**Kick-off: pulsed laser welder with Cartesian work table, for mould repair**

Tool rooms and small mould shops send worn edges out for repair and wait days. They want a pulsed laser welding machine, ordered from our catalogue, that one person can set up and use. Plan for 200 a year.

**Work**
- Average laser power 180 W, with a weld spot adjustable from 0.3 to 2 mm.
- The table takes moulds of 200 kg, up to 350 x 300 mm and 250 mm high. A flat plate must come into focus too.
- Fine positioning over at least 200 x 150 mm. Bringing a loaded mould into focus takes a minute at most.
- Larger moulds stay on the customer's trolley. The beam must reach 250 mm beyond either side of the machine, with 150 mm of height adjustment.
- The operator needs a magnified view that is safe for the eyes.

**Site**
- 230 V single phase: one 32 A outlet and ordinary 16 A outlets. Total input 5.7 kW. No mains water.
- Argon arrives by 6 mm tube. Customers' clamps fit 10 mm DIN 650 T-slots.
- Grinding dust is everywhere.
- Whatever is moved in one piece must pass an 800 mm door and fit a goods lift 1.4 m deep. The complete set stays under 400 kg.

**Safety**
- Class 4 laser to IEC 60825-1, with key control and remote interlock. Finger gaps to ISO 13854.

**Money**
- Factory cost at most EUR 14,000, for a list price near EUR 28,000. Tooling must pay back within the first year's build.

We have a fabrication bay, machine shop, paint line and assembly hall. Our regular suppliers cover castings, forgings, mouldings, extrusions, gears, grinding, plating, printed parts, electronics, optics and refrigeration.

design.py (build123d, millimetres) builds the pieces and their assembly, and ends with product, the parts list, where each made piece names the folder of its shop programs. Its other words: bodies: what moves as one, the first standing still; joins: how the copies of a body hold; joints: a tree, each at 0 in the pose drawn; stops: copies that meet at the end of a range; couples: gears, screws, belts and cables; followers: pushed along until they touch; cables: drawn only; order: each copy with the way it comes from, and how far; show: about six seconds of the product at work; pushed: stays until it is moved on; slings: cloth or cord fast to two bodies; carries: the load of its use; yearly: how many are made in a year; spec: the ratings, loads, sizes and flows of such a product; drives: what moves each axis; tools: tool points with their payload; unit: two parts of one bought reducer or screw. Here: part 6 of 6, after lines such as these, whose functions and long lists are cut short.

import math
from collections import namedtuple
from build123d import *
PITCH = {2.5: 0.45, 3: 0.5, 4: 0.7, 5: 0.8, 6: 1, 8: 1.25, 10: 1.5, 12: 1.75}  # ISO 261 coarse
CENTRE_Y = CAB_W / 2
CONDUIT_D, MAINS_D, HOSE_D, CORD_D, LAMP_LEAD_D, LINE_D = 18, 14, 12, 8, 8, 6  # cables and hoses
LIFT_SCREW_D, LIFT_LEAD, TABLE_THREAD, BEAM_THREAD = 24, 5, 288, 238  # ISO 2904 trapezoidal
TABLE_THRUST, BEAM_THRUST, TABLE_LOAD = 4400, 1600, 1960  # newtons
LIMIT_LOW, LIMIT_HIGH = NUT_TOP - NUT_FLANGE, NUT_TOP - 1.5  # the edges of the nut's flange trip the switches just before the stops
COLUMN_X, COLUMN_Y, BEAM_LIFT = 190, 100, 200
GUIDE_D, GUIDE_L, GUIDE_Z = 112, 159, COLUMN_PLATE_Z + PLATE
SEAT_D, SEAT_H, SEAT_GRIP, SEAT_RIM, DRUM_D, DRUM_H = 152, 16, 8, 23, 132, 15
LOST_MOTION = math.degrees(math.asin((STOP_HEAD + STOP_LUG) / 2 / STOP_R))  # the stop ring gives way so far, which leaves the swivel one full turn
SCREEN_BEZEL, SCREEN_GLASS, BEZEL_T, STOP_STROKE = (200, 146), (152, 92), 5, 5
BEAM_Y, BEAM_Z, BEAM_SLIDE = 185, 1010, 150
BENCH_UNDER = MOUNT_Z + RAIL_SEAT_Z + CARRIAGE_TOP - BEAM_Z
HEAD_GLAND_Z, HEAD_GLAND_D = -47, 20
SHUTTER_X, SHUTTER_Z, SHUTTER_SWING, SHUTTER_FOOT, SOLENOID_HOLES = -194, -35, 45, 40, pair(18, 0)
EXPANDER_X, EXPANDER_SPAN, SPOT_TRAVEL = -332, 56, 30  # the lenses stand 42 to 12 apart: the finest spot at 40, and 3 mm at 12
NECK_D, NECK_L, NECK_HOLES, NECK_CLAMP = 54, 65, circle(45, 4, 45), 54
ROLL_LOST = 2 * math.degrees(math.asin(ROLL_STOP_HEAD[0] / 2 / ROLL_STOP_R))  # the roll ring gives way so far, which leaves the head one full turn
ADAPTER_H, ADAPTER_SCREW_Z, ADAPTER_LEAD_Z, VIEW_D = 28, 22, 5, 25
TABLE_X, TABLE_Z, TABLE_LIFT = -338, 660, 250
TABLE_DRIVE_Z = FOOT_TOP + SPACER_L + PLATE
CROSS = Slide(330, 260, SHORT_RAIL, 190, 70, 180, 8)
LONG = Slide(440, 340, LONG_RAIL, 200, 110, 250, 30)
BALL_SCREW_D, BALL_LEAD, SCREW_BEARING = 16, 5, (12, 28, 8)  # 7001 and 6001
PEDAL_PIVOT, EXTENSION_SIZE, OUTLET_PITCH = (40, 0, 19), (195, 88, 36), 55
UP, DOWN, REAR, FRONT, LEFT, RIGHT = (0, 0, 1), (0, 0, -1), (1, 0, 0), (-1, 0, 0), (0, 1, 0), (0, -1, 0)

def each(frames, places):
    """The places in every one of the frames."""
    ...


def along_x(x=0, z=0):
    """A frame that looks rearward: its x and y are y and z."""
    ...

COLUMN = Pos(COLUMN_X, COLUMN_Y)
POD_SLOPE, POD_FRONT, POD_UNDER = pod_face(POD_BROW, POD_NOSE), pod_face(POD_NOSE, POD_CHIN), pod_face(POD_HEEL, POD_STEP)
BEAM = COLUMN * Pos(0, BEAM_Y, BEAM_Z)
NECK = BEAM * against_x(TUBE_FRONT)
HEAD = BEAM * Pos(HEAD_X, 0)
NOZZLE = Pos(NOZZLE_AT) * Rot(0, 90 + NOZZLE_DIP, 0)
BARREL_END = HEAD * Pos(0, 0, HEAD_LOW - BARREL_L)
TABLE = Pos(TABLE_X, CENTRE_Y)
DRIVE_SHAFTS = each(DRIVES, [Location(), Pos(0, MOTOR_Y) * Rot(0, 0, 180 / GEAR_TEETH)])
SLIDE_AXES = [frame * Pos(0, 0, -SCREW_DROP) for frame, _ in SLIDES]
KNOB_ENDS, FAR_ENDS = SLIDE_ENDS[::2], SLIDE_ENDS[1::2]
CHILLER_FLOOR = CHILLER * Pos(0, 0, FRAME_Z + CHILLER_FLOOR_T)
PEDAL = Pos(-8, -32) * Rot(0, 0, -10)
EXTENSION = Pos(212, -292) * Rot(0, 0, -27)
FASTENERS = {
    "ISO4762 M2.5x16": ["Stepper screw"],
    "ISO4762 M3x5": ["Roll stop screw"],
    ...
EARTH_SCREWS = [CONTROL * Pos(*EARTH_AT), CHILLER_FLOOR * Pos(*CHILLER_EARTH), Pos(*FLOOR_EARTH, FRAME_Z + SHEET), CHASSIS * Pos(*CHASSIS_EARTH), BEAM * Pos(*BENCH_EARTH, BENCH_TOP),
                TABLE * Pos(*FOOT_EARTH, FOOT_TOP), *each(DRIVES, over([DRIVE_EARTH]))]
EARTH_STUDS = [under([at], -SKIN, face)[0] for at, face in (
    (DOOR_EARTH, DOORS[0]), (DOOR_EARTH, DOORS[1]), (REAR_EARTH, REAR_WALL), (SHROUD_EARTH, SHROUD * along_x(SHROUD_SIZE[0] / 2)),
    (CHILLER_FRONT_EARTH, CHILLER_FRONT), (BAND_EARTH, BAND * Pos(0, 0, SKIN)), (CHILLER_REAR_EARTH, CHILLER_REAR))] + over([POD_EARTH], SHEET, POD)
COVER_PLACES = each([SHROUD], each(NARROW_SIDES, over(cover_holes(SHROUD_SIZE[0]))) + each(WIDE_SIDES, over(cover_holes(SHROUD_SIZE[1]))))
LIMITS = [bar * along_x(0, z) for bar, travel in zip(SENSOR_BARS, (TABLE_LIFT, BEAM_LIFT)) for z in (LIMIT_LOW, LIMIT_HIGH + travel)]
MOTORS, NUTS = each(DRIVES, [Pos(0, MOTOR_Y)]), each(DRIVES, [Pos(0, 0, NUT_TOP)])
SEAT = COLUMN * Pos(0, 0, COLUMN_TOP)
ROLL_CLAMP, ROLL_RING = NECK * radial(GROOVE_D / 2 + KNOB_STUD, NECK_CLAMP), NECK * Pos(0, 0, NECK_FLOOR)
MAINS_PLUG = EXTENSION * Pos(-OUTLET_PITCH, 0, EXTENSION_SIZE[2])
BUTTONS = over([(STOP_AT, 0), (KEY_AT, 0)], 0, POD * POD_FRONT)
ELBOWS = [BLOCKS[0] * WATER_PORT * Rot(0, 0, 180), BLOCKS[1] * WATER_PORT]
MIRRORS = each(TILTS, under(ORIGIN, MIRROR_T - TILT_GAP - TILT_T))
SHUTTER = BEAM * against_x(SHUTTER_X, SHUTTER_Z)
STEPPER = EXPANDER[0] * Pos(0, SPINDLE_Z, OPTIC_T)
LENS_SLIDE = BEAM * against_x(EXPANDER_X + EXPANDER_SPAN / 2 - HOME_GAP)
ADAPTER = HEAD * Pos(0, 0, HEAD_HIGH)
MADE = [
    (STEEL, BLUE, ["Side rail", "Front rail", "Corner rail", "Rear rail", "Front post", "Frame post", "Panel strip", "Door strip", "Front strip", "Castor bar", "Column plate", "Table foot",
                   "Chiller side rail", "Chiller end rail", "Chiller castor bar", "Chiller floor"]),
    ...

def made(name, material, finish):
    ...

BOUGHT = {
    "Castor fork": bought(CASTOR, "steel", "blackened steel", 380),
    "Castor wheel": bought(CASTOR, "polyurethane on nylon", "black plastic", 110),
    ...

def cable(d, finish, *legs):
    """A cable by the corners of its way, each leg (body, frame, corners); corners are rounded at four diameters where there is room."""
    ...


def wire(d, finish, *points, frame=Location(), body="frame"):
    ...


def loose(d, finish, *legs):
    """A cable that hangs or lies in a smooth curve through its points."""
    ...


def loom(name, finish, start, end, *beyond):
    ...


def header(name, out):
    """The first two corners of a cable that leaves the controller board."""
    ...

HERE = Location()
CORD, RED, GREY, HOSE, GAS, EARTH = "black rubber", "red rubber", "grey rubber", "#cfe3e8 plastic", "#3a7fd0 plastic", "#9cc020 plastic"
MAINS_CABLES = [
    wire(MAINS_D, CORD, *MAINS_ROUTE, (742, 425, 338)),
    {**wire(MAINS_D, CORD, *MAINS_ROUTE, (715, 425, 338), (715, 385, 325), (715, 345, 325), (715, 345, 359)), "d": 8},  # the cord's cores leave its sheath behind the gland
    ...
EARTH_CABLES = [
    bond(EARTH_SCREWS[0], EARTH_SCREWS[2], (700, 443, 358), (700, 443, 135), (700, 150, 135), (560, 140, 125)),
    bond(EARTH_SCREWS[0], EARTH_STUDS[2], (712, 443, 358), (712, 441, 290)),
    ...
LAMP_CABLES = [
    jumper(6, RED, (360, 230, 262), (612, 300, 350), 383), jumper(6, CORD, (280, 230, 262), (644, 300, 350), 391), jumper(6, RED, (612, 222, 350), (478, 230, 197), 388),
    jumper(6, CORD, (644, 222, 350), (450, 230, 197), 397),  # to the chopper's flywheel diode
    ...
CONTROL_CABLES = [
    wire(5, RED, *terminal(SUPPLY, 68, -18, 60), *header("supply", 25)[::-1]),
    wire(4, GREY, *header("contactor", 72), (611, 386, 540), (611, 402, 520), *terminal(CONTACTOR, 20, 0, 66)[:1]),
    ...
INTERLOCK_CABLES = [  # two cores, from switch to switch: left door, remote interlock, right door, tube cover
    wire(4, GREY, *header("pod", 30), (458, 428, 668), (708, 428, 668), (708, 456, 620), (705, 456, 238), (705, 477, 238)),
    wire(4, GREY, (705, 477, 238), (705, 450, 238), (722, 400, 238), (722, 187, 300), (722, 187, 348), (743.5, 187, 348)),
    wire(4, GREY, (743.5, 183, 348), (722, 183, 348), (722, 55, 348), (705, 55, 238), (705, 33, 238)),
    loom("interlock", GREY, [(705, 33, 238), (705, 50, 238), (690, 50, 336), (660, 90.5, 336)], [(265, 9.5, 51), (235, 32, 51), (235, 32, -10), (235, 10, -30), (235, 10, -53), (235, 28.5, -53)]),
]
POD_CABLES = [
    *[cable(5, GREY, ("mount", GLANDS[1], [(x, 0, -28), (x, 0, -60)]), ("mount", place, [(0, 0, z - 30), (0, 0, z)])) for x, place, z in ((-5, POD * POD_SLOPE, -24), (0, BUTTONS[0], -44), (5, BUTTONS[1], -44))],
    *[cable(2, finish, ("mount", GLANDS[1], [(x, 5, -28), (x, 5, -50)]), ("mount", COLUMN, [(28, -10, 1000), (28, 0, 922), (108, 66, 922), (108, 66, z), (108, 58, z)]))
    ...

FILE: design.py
BEAM_CABLES = [
    loom("feed", HOSE, [(728, 80, 183), (640, 80, 183), (640, 82.5, 345)], [(180, 17.5, 42), (110, 41, 8), (60, 41, 8)]),
    loom("drain", HOSE, [(728, 120, 183), (640, 120, 183), (640, 117.5, 345)], [(180, -17.5, 42), (110, -41, 8), (-88, -41, 8)]),
    loom("anode", RED, [(450, 388, 244), (450, 388, 362), (590, 300, 375), (590, 94.5, 375)], [(200, 5.5, 35), (150, 0, 16), (109, 0, 16)]),
    loom("cathode", CORD, [(644, 222, 350), (644, 222, 378), (570, 160, 365), (570, 105.5, 365)], [(140, -5.5, 35), (90, -8, 45), (-130, -8, 45), (-180, -36, 51), (-222, -36, 51), (-222, 0, 16), (-177, 0, 16)]),
    loom("signal", GREY, [*header("beam", 180), (580, 104, 633), (580, 104, 342.5)], [(170, -4, 44.5), (146, -16, 42), (146, -16, -20), (146, -22, -49)]),
    wire(LINE_D, GAS, (728, 100, 228), (700, 100, 228), (700, 100, 460), (700, 400, 460), (700, 400, 588), (700, 452, 588), (675, 452, 588)),
    loom("gas", GAS, [(615, 452, 588), (592, 452, 588), (600, 96, 588), (600, 96, 342.5)],
         [(-230, 4, 44.5), (-290, 38, 0), (-392, 38, 0), (-392, 3, HEAD_GLAND_Z), (-479, 3, HEAD_GLAND_Z), (-462, 30, -207), (-443, 68, -207)],
         ("head", HEAD, [(125, 68, -60), (23, 100, -44), (23, 40, -44)])),
    cable(LINE_D, CORD, ("beam", BEAM, [(129, -28, -54), (100, -40, -47), (-300, -40, -47), (-340, -38, 0), (-392, -38, 0), (-392, -3, HEAD_GLAND_Z), (-479, -3, HEAD_GLAND_Z), (-465, 23, -213), (-440, 74, -213)]),
          ("head", HEAD, [(128, 74, -70), (58, 50, 40), (58, -52, 40), (10, -60, 45), (-34, -60, 45)])),
    wire(3, RED, (151, -28, -54), (162, -44, -54), (318, -44, -54), (318, 0, 0), (269, 0, 0), frame=BEAM, body="beam"),
    *[wire(2, finish, (129, 18, z), (100, 36, z), (-150, 36, z), (-150, 0, z + 19), (-172, 0, z + 19), frame=BEAM, body="beam") for finish, z in ((RED, -52), (CORD, -56))],
    wire(4, GREY, (129, 24, -54), (100, 41, -54), (-276, 41, -54), (-276, 14, -42), frame=BEAM, body="beam"),
    wire(3, GREY, (129, 30, -54), (100, 46, -54), (-200, 46, -54), (-262, 40, 19), (-262, -19, 19), (-286.5, -19, 19), frame=BEAM, body="beam"),
    wire(4, CORD, (-34, -60, 60), (20, -60, 60), (-26, -22, 130), (-34, 0, 186), (-8, 0, 186), (-8, 0, 169), frame=HEAD, body="head"),
    wire(3, CORD, (-34, -60, -66), (0, -60, -66), (0, -60, -150), (0, -39, -150), frame=HEAD, body="head"),
    wire(2, CORD, (17, 0, 80), (45, 0, 80), (45, 0, ADAPTER_LEAD_Z), (8, 0, ADAPTER_LEAD_Z), (4, 0, 0), frame=ADAPTER, body="head"),
]
TABLE_CABLES = [  # the motor's cord and the limit switches' lead go their own ways
    loose(CORD_D, CORD, ("frame", HERE, [(813.5, 420, 268), (818, 420, 268), (842, 470, 205), (810, 535, 50), (720, 548, 5), (610, 548, 13), (480, 548, 5), (200, 552, 5), (40, 545, 5), (-30, 460, 5), (-35, 300, 5),
                                         (-70, 185, 95), (-160, 170, 134), (-190, 170, 134), (-226, 170, 134)])),
    wire(6, CORD, (112, -85, 134), (60, -85, 134), (12, -95, 134), (12, -95, 240), (52, -40, 300), (52, 40, 330), (52, 88, 364), (22, 88, 364), frame=TABLE),
    loose(LINE_D, CORD, ("frame", HERE, [(123, 544, 258), (123, 548, 258), (123, 592, 210), (111, 592, 80), (20, 580, 4), (-55, 470, 4), (-62, 350, 4), (-80, 265, 60), (-170, 240, 134), (-182, 240, 134)])),
    *[wire(3, GREY, (112, -15, 129), (97, -15, 129), (97, y, 129), (0, y, 129), (0, y, z), (0, -64, z), frame=TABLE) for y, z in ((-78, TABLE_DRIVE_Z + LIMIT_LOW), (-84, TABLE_DRIVE_Z + LIMIT_HIGH + TABLE_LIFT))],
]
FLOOR_CABLES = [
    loose(LINE_D, CORD, ("frame", HERE, [(147, -34, 258), (147, -36, 258), (185, -76, 215), (275, -45, 110), (322, -40, 35), (270, -78, 4), (166, -106, 4), (122, -70, 4), (75, -48, 4), (43, -41, 4)])),
    loose(CORD_D, CORD, ("frame", MAINS_PLUG, [(0, 17, 10), (0, 35, 10)]),
          ("frame", HERE, [(176, -185, 14), (140, -125, 5), (80, -108, 5), (40, -140, 5), (55, -205, 5), (100, -190, 5), (95, -140, 13), (20, -125, 13), (-60, -100, 5), (-118, -20, 5), (-112, 60, 5),
                           (-75, 92, 5), (-45, 62, 5), (-72, 15, 5), (-88, -50, 13), (-92, -125, 13), (-10, -185, 5), (70, -165, 21), (170, -140, 13), (300, -110, 5), (390, -20, 5), (420, 200, 5), (600, 540, 5),
                           (790, 620, 5), (810, 820, 40), (810, 895, 300), (815, 895, 570), (766, 895, 623), (762, 895, 623), (720, 895, 623), (400, 880, 623), (270, 790, 530), (166, 725, 460), (161, 725, 460)])),
    loose(LINE_D, "#f07a20 plastic", ("frame", EXTENSION, [(97, 0, 12), (120, 0, 8)]),
          ("frame", HERE, [(377, -325, 4), (391, -223, 4), (369, -112, 12), (291, -71, 11), (200, -125, 20), (215, -190, 4), (330, -200, 4), (480, -110, 12), (560, 40, 4), (700, 120, 6), (790, 120, 19), (820, 120, 19)])),
    *[wire(HOSE_D, HOSE, (777, y, 183), (x, y, 183), (x, 560, 183), (x, far, 400), (x, far, 623), (759, far, 623)) for y, x, far in ((80, 875, 755), (120, 825, 715))],
    wire(LINE_D, CORD, (787.5, 145, 228), (815, 145, 228), (800, 560, 228), (800, 815, 480), (800, 815, 623), (769.5, 815, 623)),
]
CHILLER_CABLES = [wire(*line, frame=CHILLER_FLOOR) for line in (
    (HOSE_D, HOSE, (-150, -12, 45), (-150, -12, 155), (-230, -62, 155), (-230, -62, 104)),
    (HOSE_D, HOSE, (-230, -98, 104), (-230, -98, 250), (-150, -40, 365), (-58, 50, 365), (-58, 50, 316)),
    (HOSE_D, HOSE, (-58, 90, 316), (-58, 90, 400), (-160, -80, 400), (-160, -80, 182), (-114, -80, 182)),
    (HOSE_D, HOSE, (-62, -80, 266), (-62, -80, 520), (100, -90, 520), (273, -90, 520)),
    (HOSE_D, HOSE, (273, -50, 520), (0, -50, 520), (-197, 62, 440), (-197, 62, 270)),
    (CORD_D, "copper", (-10, 70, 270), (20, 70, 270), (35, 50, 340), (65, 0, 340), (65, 0, 290)),
    (LINE_D, "copper", (-10, 70, 30), (10, 70, 30), (50, 95, 30), (117, 95, 30)),
    (4, EARTH, (295, 90, 520), (240, 90, 520), (-116.6, -30, 470), (-116.6, -30, 1)),  # the cord's earth core
    (4, CORD, (-276, -80, 366), (-250, -80, 366), (-200, -115, 545), (230, 50, 545), (250, 50, 520), (278.5, 50, 520)),
    (4, CORD, (283, 50, 514), (283, 50, 495), (-150, -30, 495), (-228.5, -30, 495)),
    (CORD_D, CORD, (-228.5, 0, 485), (50, -20, 485), (50, -20, 290)),
    (4, CORD, (-276, -80, 349), (-250, -80, 349), (-200, -20, 420), (-200, -20, 475), (-228.5, -20, 475)),  # neutral
    (LINE_D, CORD, (-228.5, -38, 480), (-190, -38, 480), (-190, -110, 300), (-190, -80, 140), (-190, -80, 93)),
    (3, CORD, (-228.5, 55, 485), (-205, 55, 485), (-205, 118, 475), (-278.5, 118, 475)),
    (3, GREY, (-228.5, 35, 485), (-180, 35, 485), (-180, 45, 254)),
    (4, GREY, (-228.5, 20, 515), (100, 10, 520), (288.5, 10, 520)),
    (4, GREY, (-44, -80, 240), (-44, -80, 470), (60, 10, 516), (288.5, 10, 516)),
)]
CABLES = MAINS_CABLES + EARTH_CABLES + LAMP_CABLES + CONTROL_CABLES + INTERLOCK_CABLES + POD_CABLES + BEAM_CABLES + TABLE_CABLES + FLOOR_CABLES + CHILLER_CABLES


# ======== Bodies, joins and order of assembly

def n(name, first, last=None):
    """Copies first to last of a piece, or its first so many."""
    return [f"{name}-{k}" for k in (range(first, last + 1) if last else range(1, first + 1))]


def one(*names, k=1):
    return [f"{name}-{k}" for name in names]


def put(names, way=None, travel=60, **more):
    names = [names] if isinstance(names, str) else names
    return {"put": names, **({"from": list(Vector(way).normalized()), "travel": travel} if way else {}), **more}


def group(name, steps, way=None, travel=60, **more):
    return [{"group": name, "steps": steps}, put("@" + name, way, travel, **more)]


def axis(place):
    return list(place.z_axis.direction)

def back(place):
    return list(-place.z_axis.direction)


def joined(how, *pairs):
    return [[a, b, how] for a, b in pairs]


def castors(first):
    return [*[put(one("Castor fork", "Castor wheel", k=k), DOWN) for k in range(first, first + 4)], put(n("Castor screw", 4 * first - 3, 4 * first + 12), DOWN, 90)]


def ring_welds(k):
    """The mitres of the lower (1) or upper (2) ring of both frames, and their seams with the posts."""
    right, left = 2 * k - 1, 2 * k
    mitres = [(f"{rail}-{side}", other) for side in (right, left) for rail, other in (("Side rail", f"Rear rail-{k}"), ("Side rail", f"Corner rail-{side}"), ("Corner rail", f"Front rail-{k}"),
                                                                                     ("Chiller side rail", f"Chiller end rail-{right}"), ("Chiller side rail", f"Chiller end rail-{left}"))]
    posts = [(f"{post}-{j}", f"{rail}-{side}") for j, side in ((1, right), (2, left)) for post, rail in (("Front post", "Side rail"), ("Frame post", "Side rail"), ("Front strip", "Corner rail"))]
    return mitres + posts + [(f"Frame post-{j}", f"Chiller side rail-{side}") for j, side in ((3, right), (4, left), (5, left), (6, right))]


def slide_base(k, which):
    """What of the lower (1) or upper (2) table slide stands on the plate below it."""
    return [*n("Carriage", 4 * k - 3, 4 * k), *n("Riser", 4 * k - 3, 4 * k), *n("Riser screw", 16 * k - 15, 16 * k), f"Nut bracket-{k}", *n("Bracket screw", 2 * k - 1, 2 * k),
            f"{which} ball nut-1", *n("Nut flange screw", 4 * k - 3, 4 * k)]


def slide_cover(k, which):
    """What of it hangs under the plate above."""
    return [*[copy for name in ("Bearing block", "Bearing retainer", "Fixed bearing outer ring", "Table buffer") for copy in n(name, 2 * k - 1, 2 * k)], *n("Block screw", 4 * k - 3, 4 * k),
            *n("Skirt screw", 4 * k - 3, 4 * k), *one("Floating bearing outer ring", "Drag screw", "Bearing shim", k=k), *n(f"{which} stop post", 2)]


def slide_spindle(k, which):
    return [f"{which} ball screw-1", *n("Fixed bearing inner ring", 2 * k - 1, 2 * k), *one("Floating bearing inner ring", "Bearing nut", "Circlip", "Hand knob", "Knob screw", k=k)]


def slide_steps(k, which, skirt_name, rail_screws, near, far):
    """A table slide, built under its plate; near is the knob's side."""
    a, b, c = 2 * k - 1, 2 * k, 4 * k - 3
    spindle = [put([f"{which} ball screw-1", f"{which} ball nut-1"]), put(f"Nut bracket-{k}", far, 260), put(n("Nut flange screw", c, c + 3), near),
               *group(f"{which} near block", [put(f"Bearing block-{a}"), put(f"{which} stop post-1", far), put(f"Table buffer-{a}", far)], near, 100), put(f"Bearing shim-{k}", near, 80),
               *[put(one("Fixed bearing outer ring", "Fixed bearing inner ring", k=j), near) for j in (a, b)], put(f"Bearing nut-{k}", near, 80), put(f"Drag screw-{k}", DOWN),
               *group(f"{which} far block", [put(f"Bearing block-{b}"), put(f"{which} stop post-2", near), put(f"Table buffer-{b}", near)], far, 100),
               put(one("Floating bearing outer ring", "Floating bearing inner ring", k=k), far), put(f"Circlip-{k}", far)]
    return [put(n(f"{which} profile rail", 2), DOWN), put(rail_screws, DOWN), put(n("Carriage", c, c + 1), near, 220), put(n("Carriage", c + 2, c + 3), far, 220),
            *group(f"{which} spindle", spindle, DOWN), put(n("Block screw", c, c + 3), DOWN), put(f"Bearing retainer-{a}", near), put(f"{skirt_name}-1", near, 280), put(n("Skirt screw", c, c + 1), near),
            put(f"Bearing retainer-{b}", far), put(f"{skirt_name}-2", far, 240), put(n("Skirt screw", c + 2, c + 3), far), put(f"Hand knob-{k}", near),
            put(f"Knob screw-{k}", UP, 12), put(n("Riser", c, c + 3), DOWN)]


def drive_steps(k, which):
    """The drive plate of the table (1) or the beam lift (2), with bearings, motor and limit switches."""
    return [put(f"Drive plate-{k}"), put(f"Bearing housing-{k}", UP), put(n("Housing screw", 4 * k - 3, 4 * k), UP), put(one("Thrust bearing seat", "Thrust bearing washer", k=k), UP),
            put(f"Thrust collar-{k}", UP), *earth_steps(6 + k),
            put(one("Lift bearing outer ring", "Lift bearing inner ring", k=k), DOWN), put([f"{which} motor-1", f"{which} motor shaft-1"], UP, 80), put(n("Motor screw", 4 * k - 3, 4 * k), UP, 220),
            put(f"{which} sensor bar-1", UP), put(f"Sensor bar screw-{k}", DOWN), *[put(n(name, 2 * k - 1, 2 * k), axis(LIMITS[2 * k - 1])) for name in ("Limit switch", "Lock nut")]]


def earth_steps(k):
    """The ring terminal on the k-th earth screw."""
    return [put(f"{name}-{k}", axis(EARTH_SCREWS[k - 1]), 640) for name in ("Toothed washer", "Earth terminal", "Earth screw")]


def stud_steps(k, **way):
    """The k-th earth stud with its ring terminal."""
    ring = k + len(EARTH_SCREWS)
    return [put(copy, **(way or {"way": axis(EARTH_STUDS[k - 1])})) for copy in (f"Earth stud-{k}", *one("Earth terminal", "Toothed washer", k=ring), f"Earth nut-{k}")]


def gear_steps(k):
    return [step for j in (2 * k - 1, 2 * k) for step in (put(f"Parallel key-{j}", list(DRIVE_SHAFTS[j - 1].x_axis.direction), 15), put(f"Spur gear-{j}", DOWN),
                                                         put(f"Gear screw-{j}", list(DRIVE_SHAFTS[j - 1].y_axis.direction), 20))]


def gear_body(j):
    return one("Parallel key", "Spur gear", "Gear screw", k=j)


BODIES = {
    "frame": ["Side rail-1"],  # cabinet, table foot and chiller each stand on the floor by themselves
    "table screw": one("Table lead screw", "Thrust collar", "Thrust bearing washer", "Lift bearing inner ring", "Stop washer", "Stop washer screw") + gear_body(1),
    "table motor": ["Table motor shaft-1"] + gear_body(2),
    "beam screw": ["Beam lead screw-1"] + one("Thrust collar", "Thrust bearing washer", "Lift bearing inner ring", "Stop washer", "Stop washer screw", k=2) + gear_body(3),
    "beam motor": ["Beam motor shaft-1"] + gear_body(4),
    "lift": one("Lift plate", "Ram", "Table lift nut") + n("Lift nut screw", 4) + n("Ram screw", 4) + n("Guide shaft", 4) + n("Shaft screw", 4) + slide_base(1, "Short"),
    "saddle": ["Saddle-1"] + n("Short profile rail", 2) + n("Rail screw", 10) + n("Saddle skirt", 2) + slide_cover(1, "Short") + slide_base(2, "Long"),
    "top": one("Table top", "Can") + n("Long profile rail", 2) + n("Rail screw", 11, 24) + n("Top skirt", 2) + slide_cover(2, "Long"),
    "Y spindle": slide_spindle(1, "Short") + ["Crank handle-1"],
    "X spindle": slide_spindle(2, "Long"),
    "column": one("Column", "Nut plate", "Rod bush", "Beam lift nut", "Swivel seat", "Swivel bearing outer ring") + n("Rod bush screw", 4) + n("Swivel stop screw", 2) + n("Lift nut screw", 5, 8)
              + n("Column screw", 6) + n("Seat screw", 6) + n("Outer ring screw", 8),
    "stop ring": ["Stop ring-1"],
    "mount": one("Mount plate", "Swivel hub", "Swivel bearing inner ring", "Mount cover", "Safety edge", "Swivel collar", "Lever sleeve", "Swivel lever", "Clamp block", "Clamp lever", "Pod face", "Pod floor", "Pod back",
                 "Cable entry", "Touch screen", "Touch screen glass", "Emergency stop body", "Key switch", "Conduit gland") + ["Gland nut-2", "Swivel stop screw-3"]
             + one("Earth stud", "Earth nut", k=8) + one("Earth terminal", "Toothed washer", k=16)
             + [copy for name in ("Collar spacer", "Collar screw", "Clamp block screw", "Slide bumper", "Pod side", "Pod entry screw", "Button nut", "Warning lamp", "Warning lamp nut") for copy in n(name, 2)]
             + [copy for name in ("Mount cover screw", "Pod standoff", "Pod screw", "Pod back screw") for copy in n(name, 4)]
             + n("Inner ring screw", 8) + n("Threaded insert", 21, 24) + n("Long profile rail", 3, 4) + n("Rail screw", 25, 38),
    "beam": one("Optical bench", "Tube cover", "Front plate", "Rear plate", "Head cable gland", "Terminal strip", "Chamber cradle", "Chamber body", "Reflector", "Laser rod", "Flash lamp", "Output mirror", "Rear mirror",
                "Pointer diode", "Shutter bracket", "Shutter solenoid", "Expander lens", "Spot stepper", "Home switch", "Neck", "Clamp knob", "Retaining screw", "Roll ring screw")
            + one("Lock nut", "Earth terminal", "Toothed washer", "Earth screw", k=5) + one("Cover switch", "Cover switch nut", k=3) + ["Cable entry-2"]
            + [copy for name in ("Flow tube", "Rod holder", "Chamber gasket", "End block", "Gland plate", "Water elbow", "Lamp contact", "Contact boot", "Cradle dowel", "Shutter screw", "Solenoid screw", "Junction screw",
                                 "Tube entry screw", "Expander post", "Lens rod") for copy in n(name, 2)]
            + [copy for name in ("Cradle screw", "O-ring", "Contact screw", "Stepper screw", "Optic screw", "Neck screw") for copy in n(name, 4)] + n("Carriage", 9, 12) + n("Bench screw", 16) + n("Tube screw", 6)
            + n("End plate screw", 8) + n("Chamber screw", 8) + n("Optic post", 3) + n("Mirror mount", 3) + n("Mirror mount screw", 6),
    "roll ring": one("Roll ring", "Roll stop screw"),
    "head": one("Head block", "Head spigot", "Drag ring", "Mirror cell", "Turning mirror", "Pivot screw", "Lens barrel", "Focus lens", "Lens spacer", "Glass cap", "Spatter glass", "Ring light", "Camera adapter",
                "Infrared filter", "Glare shutter", "Lead grommet", "Camera lens", "Camera", "Camera back", "Gas fitting", "Jointed hose", "Gas nozzle", "Monitor bracket", "Monitor", "Monitor glass")
            + ["Roll stop screw-2"] + [copy for name in ("Mirror adjuster", "Spring plunger", "Thumb screw", "Lens lock ring") for copy in n(name, 2)] + n("Spigot screw", 4) + n("Monitor screw", 4),
    "lens slide": one("Lens slide", "Spot lens") + n("Lens bush", 2),
    "spot spindle": ["Stepper spindle-1"],
    "shutter": one("Shutter shaft", "Shutter flag"),
    "stop button": ["Emergency stop button-1"],
    "key": ["Switch key-1"],
    "pedal": ["Foot switch pedal-1"],
}

JOINS = (
    joined("weld", *ring_welds(1), *ring_welds(2),  # MIG on the frames, TIG on the sheets, a stud gun for the earths
           *zip(n("Door strip", 4), ["Front post-1", "Frame post-1", "Frame post-2", "Front post-2"]), *zip(n("Panel strip", 10), [f"Frame post-{k}" for k in (1, 2, 5, 6, 3, 4, 6, 3, 4, 5)]),
           *[(f"{bar}-{j}", other) for j in (1, 2) for bar, others in (("Castor bar", n("Side rail", 2) + ["Cabinet floor-1"]), ("Chiller castor bar", n("Chiller side rail", 2) + ["Chiller floor-1"])) for other in others],
           ("Column plate-1", "Side rail-3"), ("Column plate-1", "Side rail-4"), ("Tool tray-1", "Deck-1"), ("Shroud lug-1", "Shroud-1"), ("Shroud lug-2", "Shroud-1"), ("Post half-1", "Post half-2"),
           *[(half, flange) for half in n("Post half", 2) for flange in n("Post flange", 2)], ("Pod face-1", "Pod floor-1"), *[(side, sheet) for side in n("Pod side", 2) for sheet in one("Pod face", "Pod floor")],
           *zip(n("Earth stud", 8), n("Door", 2) + one("Rear panel", "Shroud", "Chiller front", "Switch plate", "Chiller rear", "Pod floor")))
    + joined("press", *[(bush, "Column guide-1") for bush in n("Column bush", 2) + ["Wiper-1"]],
             *zip(n("Contact boot", 2), n("Lamp contact", 2)),
             *[(rod, post) for rod in n("Lens rod", 2) for post in n("Expander post", 2)],
             ("Mains plug-1", "Extension socket-1"),  # the socket's contact springs grip its pins
             *[(f"{ring}-{k}", f"Bearing housing-{k}") for k in (1, 2) for ring in ("Lift bearing outer ring", "Thrust bearing seat")])
    + joined("crimp", *zip(n("Rivet nut", 23), 2 * n("Side rail", 3, 4) + 2 * ["Front rail-2"] + 2 * ["Rear rail-2"] + 2 * n("Side rail", 2) + 2 * ["Side rail-2", "Side rail-4"] + ["Side rail-3"] + 2 * n("Chiller side rail", 3, 4)
                           + 2 * ["Side rail-3"]),
             *zip(n("Large threaded insert", 9), 5 * ["Cabinet floor-1"] + one("Lamp chassis", "Control plate", "Deck", "Deck")),  # the inserts' shanks are riveted over flush
             *zip(n("Threaded insert", 24), 4 * ["Deck-1"] + 4 * ["Control plate-1"] + 12 * ["Lamp chassis-1"] + 2 * one("Pod floor", "Pod face")),
             *zip(n("Small threaded insert", 6), 6 * ["Control plate-1"]), *zip(n("Cover insert", 20), 16 * ["Shroud-1"] + 4 * ["Chiller front-1"]))
    + joined("glue", *zip(one("Output mirror", "Rear mirror", "Pointer diode"), n("Mirror mount", 3)), ("Spot lens-1", "Lens slide-1"), ("Expander lens-1", "Expander post-2"),
             *[(bush, "Lens slide-1") for bush in n("Lens bush", 2)], *zip(n("Door magnet", 4), n("Door strip", 4)), ("Loom sleeve-1", "Drive plate-2"), ("Safety edge-1", "Mount cover-1"),
             ("Turning mirror-1", "Mirror cell-1"), ("Infrared filter-1", "Camera adapter-1"), ("Glare shutter-1", "Camera adapter-1"), ("Lead grommet-1", "Camera adapter-1"), ("Shutter flag-1", "Shutter shaft-1"),
             ("Bellows-1", "Bush plate-1"), ("Bellows-1", "Lift plate-1"), *[(holder, "Laser rod-1") for holder in n("Rod holder", 2)], *[(tube, "Reflector-1") for tube in n("Flow tube", 2)])
    + joined("snap", *[(device, "DIN rail-1") for device in one("Circuit breaker", "Contactor", "Power supply", "Terminal block", "Motor fuse") + n("Branch fuse", 2) + n("Lift relay", 4)], ("Touch screen-1", "Pod face-1"),  # by its own clips
             ("Temperature controller-1", "Chiller front-1"), ("Rocker switch-1", "Switch plate-1"), ("Grommet-1", "Deck-1"), *zip(n("Post grommet", 2), n("Front post", 2)),
             ("Circlip-1", "Short ball screw-1"), ("Circlip-2", "Long ball screw-1"))
    + joined("magnet", ("Lift pendant-1", "Post half-2"), ("Cabinet filter-1", "Rear panel-1"), *zip(n("Chiller filter", 2), n("Chiller side", 2))) + joined("rests", ("Can-1", "Table top-1"))
)

FRAME_STEPS = [
    put(n("Castor bar", 2)), put(n("Side rail", 2), UP), put("Rear rail-1", UP), put(n("Corner rail", 2), UP), put("Front rail-1", UP), put("Cabinet floor-1", UP),
    put(n("Front post", 2) + n("Frame post", 2), UP), put(n("Front strip", 2), UP), put(n("Door strip", 4) + n("Panel strip", 2), UP, 540), put(n("Side rail", 3, 4), UP), put("Rear rail-2", UP),
    put(n("Corner rail", 3, 4), UP), put("Front rail-2", UP), put("Column plate-1", UP), put(n("Rivet nut", 8) + n("Rivet nut", 22, 23), UP), put(n("Rivet nut", 9, 12), path=[[0, 0, 100], [0, -540, 0]]),
    put(n("Rivet nut", 13, 16), path=[[0, -60, 0], [0, 0, 640]]), put("Rivet nut-17", path=[[0, 60, 0], [0, 0, 60]]), put(n("Large threaded insert", 5), DOWN), *earth_steps(3), *castors(1)]
BEAM_LIFT_STEPS = [
    *group("guide", [put("Column guide-1"), put("Column bush-1", DOWN), put("Column bush-2", UP), put("Wiper-1", UP)], UP), put(n("Guide screw", 6), DOWN),
    put(n("Pillar", 5, 7), path=[[0, 0, -20], [700, 0, 0]]), put(n("Pillar screw", 5, 7), UP), put("Column-1", UP, 400),
    *group("beam nut", [put("Nut plate-1"), put("Rod bush-1", DOWN), put(n("Rod bush screw", 4), DOWN), put(one("Beam lead screw", "Beam lift nut"), DOWN, 240), put(n("Lift nut screw", 5, 8), DOWN),
                        put("Stop washer-2", UP), put("Stop washer screw-2", UP)], path=[[0, 0, -10], [0, 60, 0], [640, 0, 0]]),
    put(n("Column screw", 6), path=[[0, 0, -140], [0, 60, 0], [640, 0, 0]]), put("Torque rod-1", path=[[0, 0, -262], [520, 0, 0]]), put("Pillar screw-8", UP),
    *group("beam drive", [*drive_steps(2, "Beam"), put("Loom sleeve-1", UP, 80)], path=[[0, 0, -212], [0, 60, 0], [700, 0, 0]]),
    put(n("Pillar screw", 9, 12), path=[[0, 0, -140], [0, 60, 0], [700, 0, 0]]), *gear_steps(2)]
CONTROL_STEPS = [
    put("Control plate-1"), put(n("Small threaded insert", 6) + n("Threaded insert", 5, 8) + ["Large threaded insert-7"], LEFT), *earth_steps(1),
    put("DIN rail-1", RIGHT), put(n("DIN rail screw", 2), RIGHT), put(one("Circuit breaker", "Contactor", "Power supply", "Terminal block", "Motor fuse") + n("Branch fuse", 2) + n("Lift relay", 4), RIGHT),
    put(n("Board standoff", 6) + ["Gas valve-1"], RIGHT), put("Controller board-1", RIGHT), put(n("Board screw", 6) + n("Valve screw", 2), RIGHT)]
SUPPLY_STEPS = [
    put("Lamp chassis-1"), put(n("Threaded insert", 9, 20) + ["Large threaded insert-6"], DOWN), *earth_steps(4), put("Fan-3", UP, 180), put(n("Fan screw", 9, 12), FRONT),
    put(one("Capacitor charger", "Trigger transformer", "Simmer module", "Bleed resistor", "Heat sink") + n("Capacitor", 3), UP, 240), put(n("Module screw", 12), UP, 240),
    put(n("Sink screw", 2) + n("Capacitor nut", 3), DOWN), put(["Pulse transistor-1"] + n("Bus bar", 2), UP, 200), put(n("Transistor screw", 4) + n("Pole screw", 6), UP, 200)]
REAR_STEPS = [
    put("Rear panel-1"), *stud_steps(3), put(n("Fan", 2) + ["Main switch-1"], FRONT),
    put(n("Fan screw", 8) + n("Water bulkhead", 2) + one("Gas bulkhead", "Mains gland", "Chiller socket", "Interlock socket", "Table outlet", "Main switch grip"), REAR), put(n("Main switch screw", 4), REAR), put("Cabinet filter-1", REAR),
    put(n("Water bulkhead nut", 2) + one("Gas bulkhead nut", "Gland nut", "Outlet nut") + ["Socket nut-4", "Socket nut-6"], FRONT)]
CABINET_STEPS = [
    put(n("Door peg", 4), UP), put(n("Door magnet", 2) + one("Cover switch", "Pedal socket"), RIGHT), put(n("Door magnet", 3, 4) + ["Cover switch-2", "Limit socket-1"], LEFT),
    *[put(f"{name}-{k}", path=[[0, inward, 0], [660, 0, 0]]) for k, inward in ((1, 120), (2, -120)) for name in ("Cover switch nut", "Socket nut", "Post grommet")],
    *group("left door", [put("Door-2"), *stud_steps(2)], path=[[0, 0, 3.4], [0, 80, 0]]), put(n("Lock barrel", 3, 4), LEFT), put(n("Lock cam", 3, 4), path=[[0, -100, 0], [600, 0, 0]]),
    *group("controls", CONTROL_STEPS, path=[[0, -120, 0], [0, 0, 640]]), put(n("Control plate screw", 4), path=[[0, -140, 0], [0, 0, 640]]),
    put(n("Rubber mount", 4), path=[[0, 0, 60], [0, -500, 0]]), *group("lamp supply", SUPPLY_STEPS, path=[[0, 0, 33], [0, -460, 0]]), put(n("Chassis screw", 4), path=[[0, 0, 227], [0, -500, 0]]),
    *[put(part, path=[[0, 60, 0], [0, 0, 60]]) for part in one("Cable clamp", "Cable clamp screw")],
    *group("deck", [put("Deck-1"), put("Tool tray-1", DOWN), put(n("Threaded insert", 4) + n("Large threaded insert", 8, 9), DOWN)], UP), put(n("Deck screw", 8) + ["Grommet-1"], UP),
    put("Front panel-1", FRONT, 120), put(n("Panel screw", 2), (-1, -1, 0)), put(n("Panel screw", 3, 4), (-1, 1, 0)),
    *group("right door", [put("Door-1"), *stud_steps(1)], path=[[0, 0, 3.4], [0, -80, 0]]), put(n("Lock barrel", 2), RIGHT),
    put("Lock cam-1", path=[[0, 20, 0], [130, 0, 0], [0, 100, 0], [500, 0, 0]]), put("Lock cam-2", path=[[0, 120, 0], [200, 0, 0]]),
    *group("rear panel", REAR_STEPS, REAR), put(n("Panel screw", 5, 8), REAR), put("Deck hatch-1", UP), put(n("Hatch screw", 4), UP),
    *group("post", [put("Post flange-1"), put("Post half-1", UP), put("Post half-2", REAR, 120), put("Post flange-2", UP)], UP, 160), put(n("Post screw", 4), UP), put("Lift pendant-1", RIGHT)]
MOUNT_STEPS = [
    *group("seat", [put("Swivel seat-1"), put("Swivel collar-1", DOWN)], UP), put(n("Seat screw", 6) + n("Swivel stop screw", 2), UP), put(one("Swivel bearing outer ring", "Swivel bearing inner ring"), UP),
    put(n("Outer ring screw", 8), UP), put(one("Swivel hub", "Stop ring") + n("Collar spacer", 2), UP),
    *group("mount", [put("Mount plate-1"), put("Swivel stop screw-3", DOWN), put("Clamp block-1", UP), put(n("Clamp block screw", 2), DOWN),
                     put(n("Long profile rail", 3, 4), UP), put(n("Rail screw", 25, 38), UP), put(n("Carriage", 9, 10), FRONT, 240), put(n("Carriage", 11, 12), REAR, 80),
                     put(n("Slide bumper", 2) + n("Pod standoff", 4), UP)], UP),
    put(n("Inner ring screw", 8) + n("Collar screw", 2), UP), put("Lever sleeve-1", REAR, 100), put("Swivel lever-1", REAR, 140),
    *group("mount cover", [put("Mount cover-1"), put("Safety edge-1", DOWN)], RIGHT, 200), put(n("Mount cover screw", 2), FRONT), put(n("Mount cover screw", 3, 4), REAR)]
CHAMBER_STEPS = [
    put("Chamber body-1"), *group("reflector", [put("Reflector-1"), put(n("Flow tube", 2), REAR, 150)], REAR, 150),
    *[put(f"{name}-{k}", way) for k, way in ((1, REAR), (2, FRONT)) for name in ("Chamber gasket", "End block")],
    *group("rod", [put("Laser rod-1"), put("Rod holder-1", REAR), put("Rod holder-2", FRONT)], REAR, 200), put("Flash lamp-1", REAR, 240),
    *[step for k, way, side in ((1, REAR, LEFT), (2, FRONT, RIGHT)) for step in (put(n("O-ring", 2 * k - 1, 2 * k), way), put(f"Gland plate-{k}", way), put(n("Chamber screw", 4 * k - 3, 4 * k), way, 80),
                                                                                 put(f"Lamp contact-{k}", way), put(f"Water elbow-{k}", side))], put(n("Contact screw", 4), UP),
    put("Contact boot-1", REAR), put("Contact boot-2", FRONT)]
EXPANDER_STEPS = [
    put("Expander post-1"), put(n("Lens rod", 2), FRONT), put(one("Spot stepper", "Stepper spindle"), REAR, 100), put(n("Stepper screw", 4), FRONT, 110), put("Home switch-1", REAR), put("Lock nut-5", REAR),
    *group("lens slide", [put("Lens slide-1"), put(n("Lens bush", 2) + ["Spot lens-1"], FRONT)], FRONT, 100), put("Expander post-2", FRONT), put("Expander lens-1", FRONT)]
BENCH_STEPS = [
    put("Optical bench-1"), *earth_steps(5), *group("shutter", [put("Shutter bracket-1"), put(one("Shutter solenoid", "Shutter shaft"), REAR), put(n("Solenoid screw", 2), FRONT), put("Shutter flag-1", FRONT)], UP, 120),
    put("Cover switch-3", LEFT), put("Cover switch nut-3", path=[[0, -30, 0], [0, 0, 60]]),
    put(one("Terminal strip", "Chamber cradle"), UP), put(n("Shutter screw", 2) + n("Junction screw", 2) + n("Cradle dowel", 2), UP, 120), *group("chamber", CHAMBER_STEPS, UP), put(n("Cradle screw", 4), DOWN, 80),
    put(n("Optic post", 3), UP, 120),
    *[step for k, optic in enumerate(one("Output mirror", "Rear mirror", "Pointer diode"), 1) for step in group(f"mirror mount {k}", [put(f"Mirror mount-{k}"), put(optic, axis(MIRRORS[k - 1]))], UP, 120)],
    *group("expander", EXPANDER_STEPS, UP, 120), put(n("Mirror mount screw", 6) + n("Optic screw", 4), DOWN),
    *group("neck", [put("Neck-1"), *group("roll ring", [put("Roll ring-1"), put("Roll stop screw-1", FRONT)], FRONT, 80), put("Roll ring screw-1", DOWN),
                    put("Front plate-1", REAR), put(n("Neck screw", 4), REAR), put("Head cable gland-1", FRONT, 90)], FRONT), put(n("End plate screw", 4), FRONT, 100),
    *group("rear plate", [put("Rear plate-1"), put("Cable entry-2", REAR), put(n("Tube entry screw", 2), FRONT)], REAR), put(n("End plate screw", 5, 8), REAR)]
HEAD_STEPS = [
    put("Head block-1"), put("Head spigot-1", REAR), put(n("Spigot screw", 4), REAR, 110), put(["Drag ring-1", "Roll stop screw-2"], REAR),
    *group("mirror", [put("Mirror cell-1"), put("Turning mirror-1", (1, 0, -1))], UP, 100), put(one("Pivot screw", "Mirror adjuster"), LEFT), put("Mirror adjuster-2", REAR, 120),
    put("Spring plunger-1", RIGHT), put("Spring plunger-2", FRONT),
    *[put(part, DOWN) for part in one("Lens barrel", "Focus lens", "Lens spacer", "Lens lock ring", "Ring light")], put("Thumb screw-1", LEFT),
    *group("glass cap", [put("Glass cap-1"), put("Spatter glass-1", DOWN), put("Lens lock ring-2", DOWN)], DOWN),
    *group("adapter", [put("Camera adapter-1"), put("Lead grommet-1", REAR), put("Glare shutter-1", DOWN), put("Infrared filter-1", DOWN)], UP), put("Camera lens-1", UP), put("Thumb screw-2", REAR, 120), put(one("Camera", "Camera back"), UP),
    put("Gas fitting-1", LEFT), put("Jointed hose-1", REAR, 120), put("Gas nozzle-1", axis(NOZZLE)), put("Monitor bracket-1", RIGHT), put(n("Monitor screw", 2), RIGHT, 80), put(one("Monitor", "Monitor glass"), FRONT), put(n("Monitor screw", 3, 4), REAR)]
POD_STEPS = [
    *group("pod", [put("Pod floor-1"), *stud_steps(8), put("Pod face-1", UP, 120), put(n("Threaded insert", 21, 24), path=[[-10, 0, 0], [0, -240, 0]]), put("Pod side-1", RIGHT), put("Pod side-2", LEFT), put("Conduit gland-1", axis(POD_UNDER)),
                   put("Gland nut-2", path=[[15 * k for k in back(POD_UNDER)], [0, 0, 90], [200, 0, 0]]),
                   put(one("Emergency stop body", "Emergency stop button"), axis(POD_FRONT)), put(one("Key switch", "Switch key"), axis(POD_FRONT)), put(n("Button nut", 2), back(POD_FRONT)),
                   put(n("Warning lamp", 2), axis(POD_FRONT)), put(n("Warning lamp nut", 2), back(POD_FRONT))], UP, 200),
    put(n("Pod screw", 4), path=[[0, 0, 120], [300, 0, 0]]), put(one("Touch screen", "Touch screen glass"), axis(POD_SLOPE)),
    *group("pod back", [put("Pod back-1"), put("Cable entry-1", REAR), put(n("Pod entry screw", 2), FRONT)], REAR), put(n("Pod back screw", 4), REAR)]
TABLE_STEPS = [  # built upside down, from the top to the foot
    put("Table top-1"), *slide_steps(2, "Long", "Top skirt", n("Rail screw", 11, 24), RIGHT, LEFT), put("Saddle-1", DOWN), put(n("Riser screw", 17, 32) + n("Bracket screw", 3, 4), DOWN),
    *slide_steps(1, "Short", "Saddle skirt", n("Rail screw", 10), FRONT, REAR), put("Crank handle-1", FRONT),
    *group("ram", [put("Lift plate-1"), put(["Ram-1"] + n("Guide shaft", 4), DOWN), put(n("Ram screw", 4) + n("Shaft screw", 4), UP)], DOWN), put(n("Riser screw", 16) + n("Bracket screw", 2), DOWN, 440),
    *group("table screw", [put(one("Table lead screw", "Table lift nut")), put("Stop washer-1", UP), put("Stop washer screw-1", UP)], DOWN, 400),
    put(n("Lift nut screw", 4), DOWN, 120), put("Bellows-1", DOWN, 420),
    *group("bush plate", [put("Bush plate-1"), put(n("Ball bush", 4), DOWN, 80), put(n("Bush screw", 16), DOWN, 80), put(n("Pillar", 4), DOWN, 80), put(n("Pillar screw", 4), UP, 80)], DOWN, 400),
    *group("table drive", drive_steps(1, "Table"), DOWN, 380), *gear_steps(1), put(n("Drive spacer", 4), DOWN),
    *group("shroud", [put("Shroud-1"), put(n("Shroud lug", 2), DOWN), *stud_steps(4, path=[[-20, 0, 0], [0, 0, -60]]), put(one("Limit socket", "Cord gland", k=2), REAR), put(["Socket nut-3", "Cord gland nut-2"], FRONT),
                      *[put(n("Cover insert", k + 1, k + 4), path=[[10 * part for part in back(COVER_PLACES[k])], [0, 0, 340]]) for k in range(0, 16, 4)]], DOWN, 350),
    *group("foot", [put("Table foot-1"), *earth_steps(6)], DOWN), put(n("Foot screw", 4) + n("Shroud screw", 2) + n("Levelling foot", 5), DOWN, 110), *castors(5),
    *[step for k, (cover, way) in enumerate(zip(n("Narrow cover", 2) + n("Wide cover", 2), (RIGHT, LEFT, FRONT, REAR))) for step in (put(cover, way, 160), put(n("Cover screw", 4 * k + 1, 4 * k + 4), way, 160))]]
CHILLER_STEPS = [
    put(n("Chiller castor bar", 2)), put(n("Chiller side rail", 2), UP), put(n("Chiller end rail", 2), UP), put("Chiller floor-1", UP), put(n("Frame post", 3, 6), UP), put(n("Panel strip", 3, 10), UP, 540),
    put(n("Chiller side rail", 3, 4), UP), put(n("Chiller end rail", 3, 4), UP), put(n("Rivet nut", 18, 21), UP), *castors(9),
    put(one("Condensing unit", "Water pump", "Water filter", "Heat exchanger", "Water tank"), UP, 640), put("Flow switch-1", UP, 640),
    *earth_steps(2), put(n("Chiller screw", 14), UP, 640),
    *group("chiller front", [put("Chiller front-1"), *stud_steps(5), put(n("Cover insert", 17, 20), REAR), *group("switch plate", [put("Switch plate-1"), *stud_steps(6)], FRONT),
                             put(n("Switch plate screw", 4) + one("Rocker switch", "Pilot lamp"), FRONT), put("Pilot lamp nut-1", REAR),
                             put(one("Temperature controller", "Temperature display"), FRONT, 90)], FRONT, 90), put(n("Panel screw", 9, 12), FRONT),
    *group("chiller rear", [put("Chiller rear-1"), *stud_steps(7), put(n("Water bulkhead", 3, 4) + ["Chiller socket-2", "Cord gland-1", "Chiller fuse-1"], REAR),
                            put(n("Water bulkhead nut", 3, 4) + ["Socket nut-5", "Cord gland nut-1", "Holder nut-1"], FRONT)], REAR), put(n("Panel screw", 13, 16), REAR),
    put("Chiller side-1", RIGHT), put(n("Panel screw", 17, 20), RIGHT), put("Chiller side-2", LEFT), put(n("Panel screw", 21, 24), LEFT), put("Chiller filter-1", RIGHT), put("Chiller filter-2", LEFT), put("Chiller lid-1", UP), put(n("Lid screw", 4), UP)]
ORDER = [
    *group("frame", FRAME_STEPS), *BEAM_LIFT_STEPS, *CABINET_STEPS, *MOUNT_STEPS, *group("bench", BENCH_STEPS, UP), put(n("Bench screw", 16), UP, 160), put("Clamp lever-1", LEFT, 40),
    *group("head", HEAD_STEPS, FRONT, 100), put("Retaining screw-1", DOWN, 12), put("Clamp knob-1", UP), put("Tube cover-1", UP, 160), put(n("Tube screw", 3), RIGHT), put(n("Tube screw", 4, 6), LEFT),
    *POD_STEPS, *group("table", TABLE_STEPS, FRONT, 400), *group("chiller", CHILLER_STEPS, LEFT, 200),
    put("Plug-1", RIGHT), put("Plug-2", LEFT), put(n("Plug", 3, 6) + ["Table plug-1"], REAR), put(one("Foot switch base", "Foot switch pedal"), RIGHT, 100), put("Extension socket-1", UP), put(n("Mains plug", 2) + ["Supply plug-1"], UP), put("Can-1", FRONT, 200)]


SPOUTS = each(ELBOWS, [along_x(17, 13)])


def joint(name, kind, on, moves, place, way, **more):
    return {"name": name, "type": kind, "on": on, "moves": moves, "at": list(place.position), "axis": list(way), **more}


def either_way(amount):
    return [-amount, amount]


product = {
    "name": "Laser mould welder with Cartesian table",
    "yearly": 200,
    "pieces": {**{name: made(name, material, finish) for material, finish, names in MADE for name in names},
               **BOUGHT, **{name: {"bought": size} for size, names in FASTENERS.items() for name in names}},
    "bodies": BODIES,
    "joins": JOINS,
    "joints": [
        joint("table Z", "slide", "frame", "lift", NUTS[0], UP, range=[0, TABLE_LIFT]),  # runs only while its button is held; the safety edges that must stop it at the head are still missing
        joint("table Y", "slide", "lift", "saddle", SLIDE_AXES[0], REAR, range=either_way(CROSS.travel / 2)),
        joint("table X", "slide", "saddle", "top", SLIDE_AXES[1], LEFT, range=either_way(LONG.travel / 2)),
        joint("Y knob", "hinge", "saddle", "Y spindle", KNOB_ENDS[0], REAR, range=either_way(180 * CROSS.travel / BALL_LEAD), holds_by=["Drag screw-1", "Short ball screw-1"]),
        joint("X knob", "hinge", "top", "X spindle", KNOB_ENDS[1], LEFT, range=either_way(180 * LONG.travel / BALL_LEAD), holds_by=["Drag screw-2", "Long ball screw-1"]),
        joint("beam lift", "slide", "frame", "column", COLUMN * Pos(0, 0, GUIDE_Z + GUIDE_L / 2), UP, range=[0, BEAM_LIFT]),
        joint("beam swivel", "hinge", "column", "mount", SEAT * Pos(0, 0, SEAT_H), UP, range=either_way(180), holds_by=["Swivel collar-1", "Swivel seat-1"]),
        joint("stop ring", "hinge", "column", "stop ring", SEAT * Pos(0, 0, SEAT_RIM), UP, range=either_way(LOST_MOTION)),
        joint("beam slide", "slide", "mount", "beam", BEAM * Pos(0, 0, BENCH_UNDER), FRONT, range=[0, BEAM_SLIDE], holds_by=["Clamp lever-1", "Optical bench-1"]),
        joint("head roll", "hinge", "beam", "head", NECK * Pos(0, 0, NECK_CLAMP), FRONT, range=either_way(180), holds_by=["Clamp knob-1", "Head spigot-1"]),
        joint("roll ring", "hinge", "beam", "roll ring", ROLL_RING, FRONT, range=either_way(ROLL_LOST)),
        joint("spot size", "slide", "beam", "lens slide", LENS_SLIDE, FRONT, range=[0, SPOT_TRAVEL]),
        joint("shutter", "hinge", "beam", "shutter", SHUTTER, FRONT, range=[0, SHUTTER_SWING]),
        joint("spot motor", "hinge", "beam", "spot spindle", STEPPER, FRONT),
        joint("stop button", "slide", "mount", "stop button", BUTTONS[0], back(BUTTONS[0]), range=[0, STOP_STROKE], holds_by=one("Emergency stop button", "Emergency stop body")),
        joint("key", "hinge", "mount", "key", BUTTONS[1], axis(BUTTONS[1]), range=[-90, 0], holds_by=one("Switch key", "Key switch")),
        joint("pedal", "hinge", "frame", "pedal", PEDAL * Pos(PEDAL_PIVOT), -PEDAL.y_axis.direction, range=[0, 3], holds_by=one("Foot switch pedal", "Foot switch base")),
        *[joint(name, "hinge", "frame", name, place, UP) for name, place in zip(("table screw", "table motor", "beam screw", "beam motor"), DRIVE_SHAFTS)],
    ],
    "stops": [
        *[{"joint": "stop ring", "at": at, "between": ["Stop ring-1", screw]} for at, screw in zip(either_way(LOST_MOTION), n("Swivel stop screw", 2))],  # these end the swivel too
        *[{"joint": "roll ring", "at": at, "between": one("Roll ring", "Roll ring screw")} for at in either_way(ROLL_LOST)],  # and these the head's roll
        {"joint": "table Z", "at": TABLE_LIFT, "between": ["Table lift nut-1", "Stop washer-1"]},
        {"joint": "beam lift", "at": BEAM_LIFT, "between": ["Beam lift nut-1", "Stop washer-2"]},
        {"joint": "beam slide", "at": 0, "between": ["Carriage-12", "Slide bumper-2"]},
        {"joint": "beam slide", "at": BEAM_SLIDE, "between": ["Carriage-10", "Slide bumper-1"]},
        {"joint": "table Y", "at": CROSS.travel / 2, "between": ["Table buffer-1", "Nut bracket-1"]},
        {"joint": "table Y", "at": -CROSS.travel / 2, "between": ["Table buffer-2", "Nut bracket-1"]},
        {"joint": "table X", "at": LONG.travel / 2, "between": ["Table buffer-3", "Nut bracket-2"]},
        {"joint": "table X", "at": -LONG.travel / 2, "between": ["Table buffer-4", "Nut bracket-2"]},
    ],
    "followers": [{"joint": "stop ring", "between": ["Stop ring-1", "Swivel stop screw-3"], "pushed": True}, {"joint": "roll ring", "between": n("Roll stop screw", 2), "pushed": True}],
    "couples": [
        {"follows": "table Y", "drive": "Y knob", "ratio": BALL_LEAD / 360, "between": ["Short ball nut-1", "Short ball screw-1"], "unit": True},
        {"follows": "table X", "drive": "X knob", "ratio": BALL_LEAD / 360, "between": ["Long ball nut-1", "Long ball screw-1"], "unit": True},
        {"follows": "table screw", "drive": "table Z", "ratio": -360 / LIFT_LEAD, "between": ["Table lead screw-1", "Table lift nut-1"], "unit": True},
        {"follows": "table motor", "drive": "table screw", "ratio": -1, "between": ["Spur gear-2", "Spur gear-1"]},
        {"follows": "beam screw", "drive": "beam lift", "ratio": -360 / LIFT_LEAD, "between": ["Beam lead screw-1", "Beam lift nut-1"], "unit": True},
        {"follows": "beam motor", "drive": "beam screw", "ratio": -1, "between": ["Spur gear-4", "Spur gear-3"]},
        {"follows": "spot motor", "drive": "spot size", "ratio": -360 / PITCH[5], "between": ["Stepper spindle-1", "Lens slide-1"]},
    ],
    # Thrust = 2 pi x 0.33 x torque / lead; both trapezoidal threads lock themselves.
    "drives": [
        {"joint": "table Z", "by": one("Table motor", "Table motor shaft"), "rated": TABLE_THRUST, "peak": 5500, "speed": 4.7, "brake": True},
        {"joint": "beam lift", "by": one("Beam motor", "Beam motor shaft"), "rated": BEAM_THRUST, "peak": 2000, "speed": 6.5, "brake": True},
        {"joint": "spot size", "by": one("Spot stepper", "Stepper spindle"), "rated": 40, "peak": 60, "speed": 4},
        {"joint": "shutter", "by": one("Shutter solenoid", "Shutter shaft"), "rated": 0.02, "peak": 0.03, "speed": 900},
    ],
    "tools": [{"on": "Table top-1", "at": [TABLE_X, CENTRE_Y, TABLE_Z], "payload_kg": 200}, {"on": "Lens barrel-1", "at": list(BARREL_END.position), "payload_kg": 0}],
    "carries": [{"on": ["Table top-1"], "newtons": TABLE_LOAD}],
    "slings": [["Bellows-1", "frame", "lift"]],
    "cables": CABLES,
    "order": ORDER,
    "show": [
        {"move": {"beam lift": 160, "table Z": 160}, "seconds": 1.2},
        {"move": {"pedal": 3, "shutter": SHUTTER_SWING, "spot size": 15}, "light": True, "seconds": 0.4},
        {"move": {"X knob": 1440}, "seconds": 0.6},
        {"move": {"X knob": 0, "Y knob": 1440}, "seconds": 0.6},
        {"move": {"X knob": -1440, "Y knob": 0}, "seconds": 0.6},
        {"move": {"pedal": 0, "shutter": 0, "beam swivel": 45, "beam slide": 120, "head roll": 40, "X knob": -7200, "Y knob": -4320}, "seconds": 1.6},
        {"move": {"beam swivel": 0, "beam slide": 0, "head roll": 0, "X knob": 0, "Y knob": 0, "beam lift": 0, "table Z": 0, "spot size": 0}, "seconds": 1.6},
    ],
    # The power is that of both cords: 4250 W for charger, lift motors and 24 V supply, and 1450 W for the chiller.
    "spec": {"grams": 300000, "volts": 230, "watts": 5700, "flows": [{"of": "water", "bar": 2, "in": list(SPOUTS[0].position), "out": list(SPOUTS[1].position)}],
             "work": [{"drive": "table Z", "by": "motor", "out": "table Z", "travel": TABLE_LIFT, "newtons": TABLE_LOAD, "rated": TABLE_THRUST},
                      {"drive": "beam lift", "by": "motor", "out": "beam lift", "travel": BEAM_LIFT, "rated": BEAM_THRUST},
                      {"drive": "X knob", "by": "hand", "out": "table X", "travel": LONG.travel}, {"drive": "Y knob", "by": "hand", "out": "table Y", "travel": CROSS.travel}]},
}
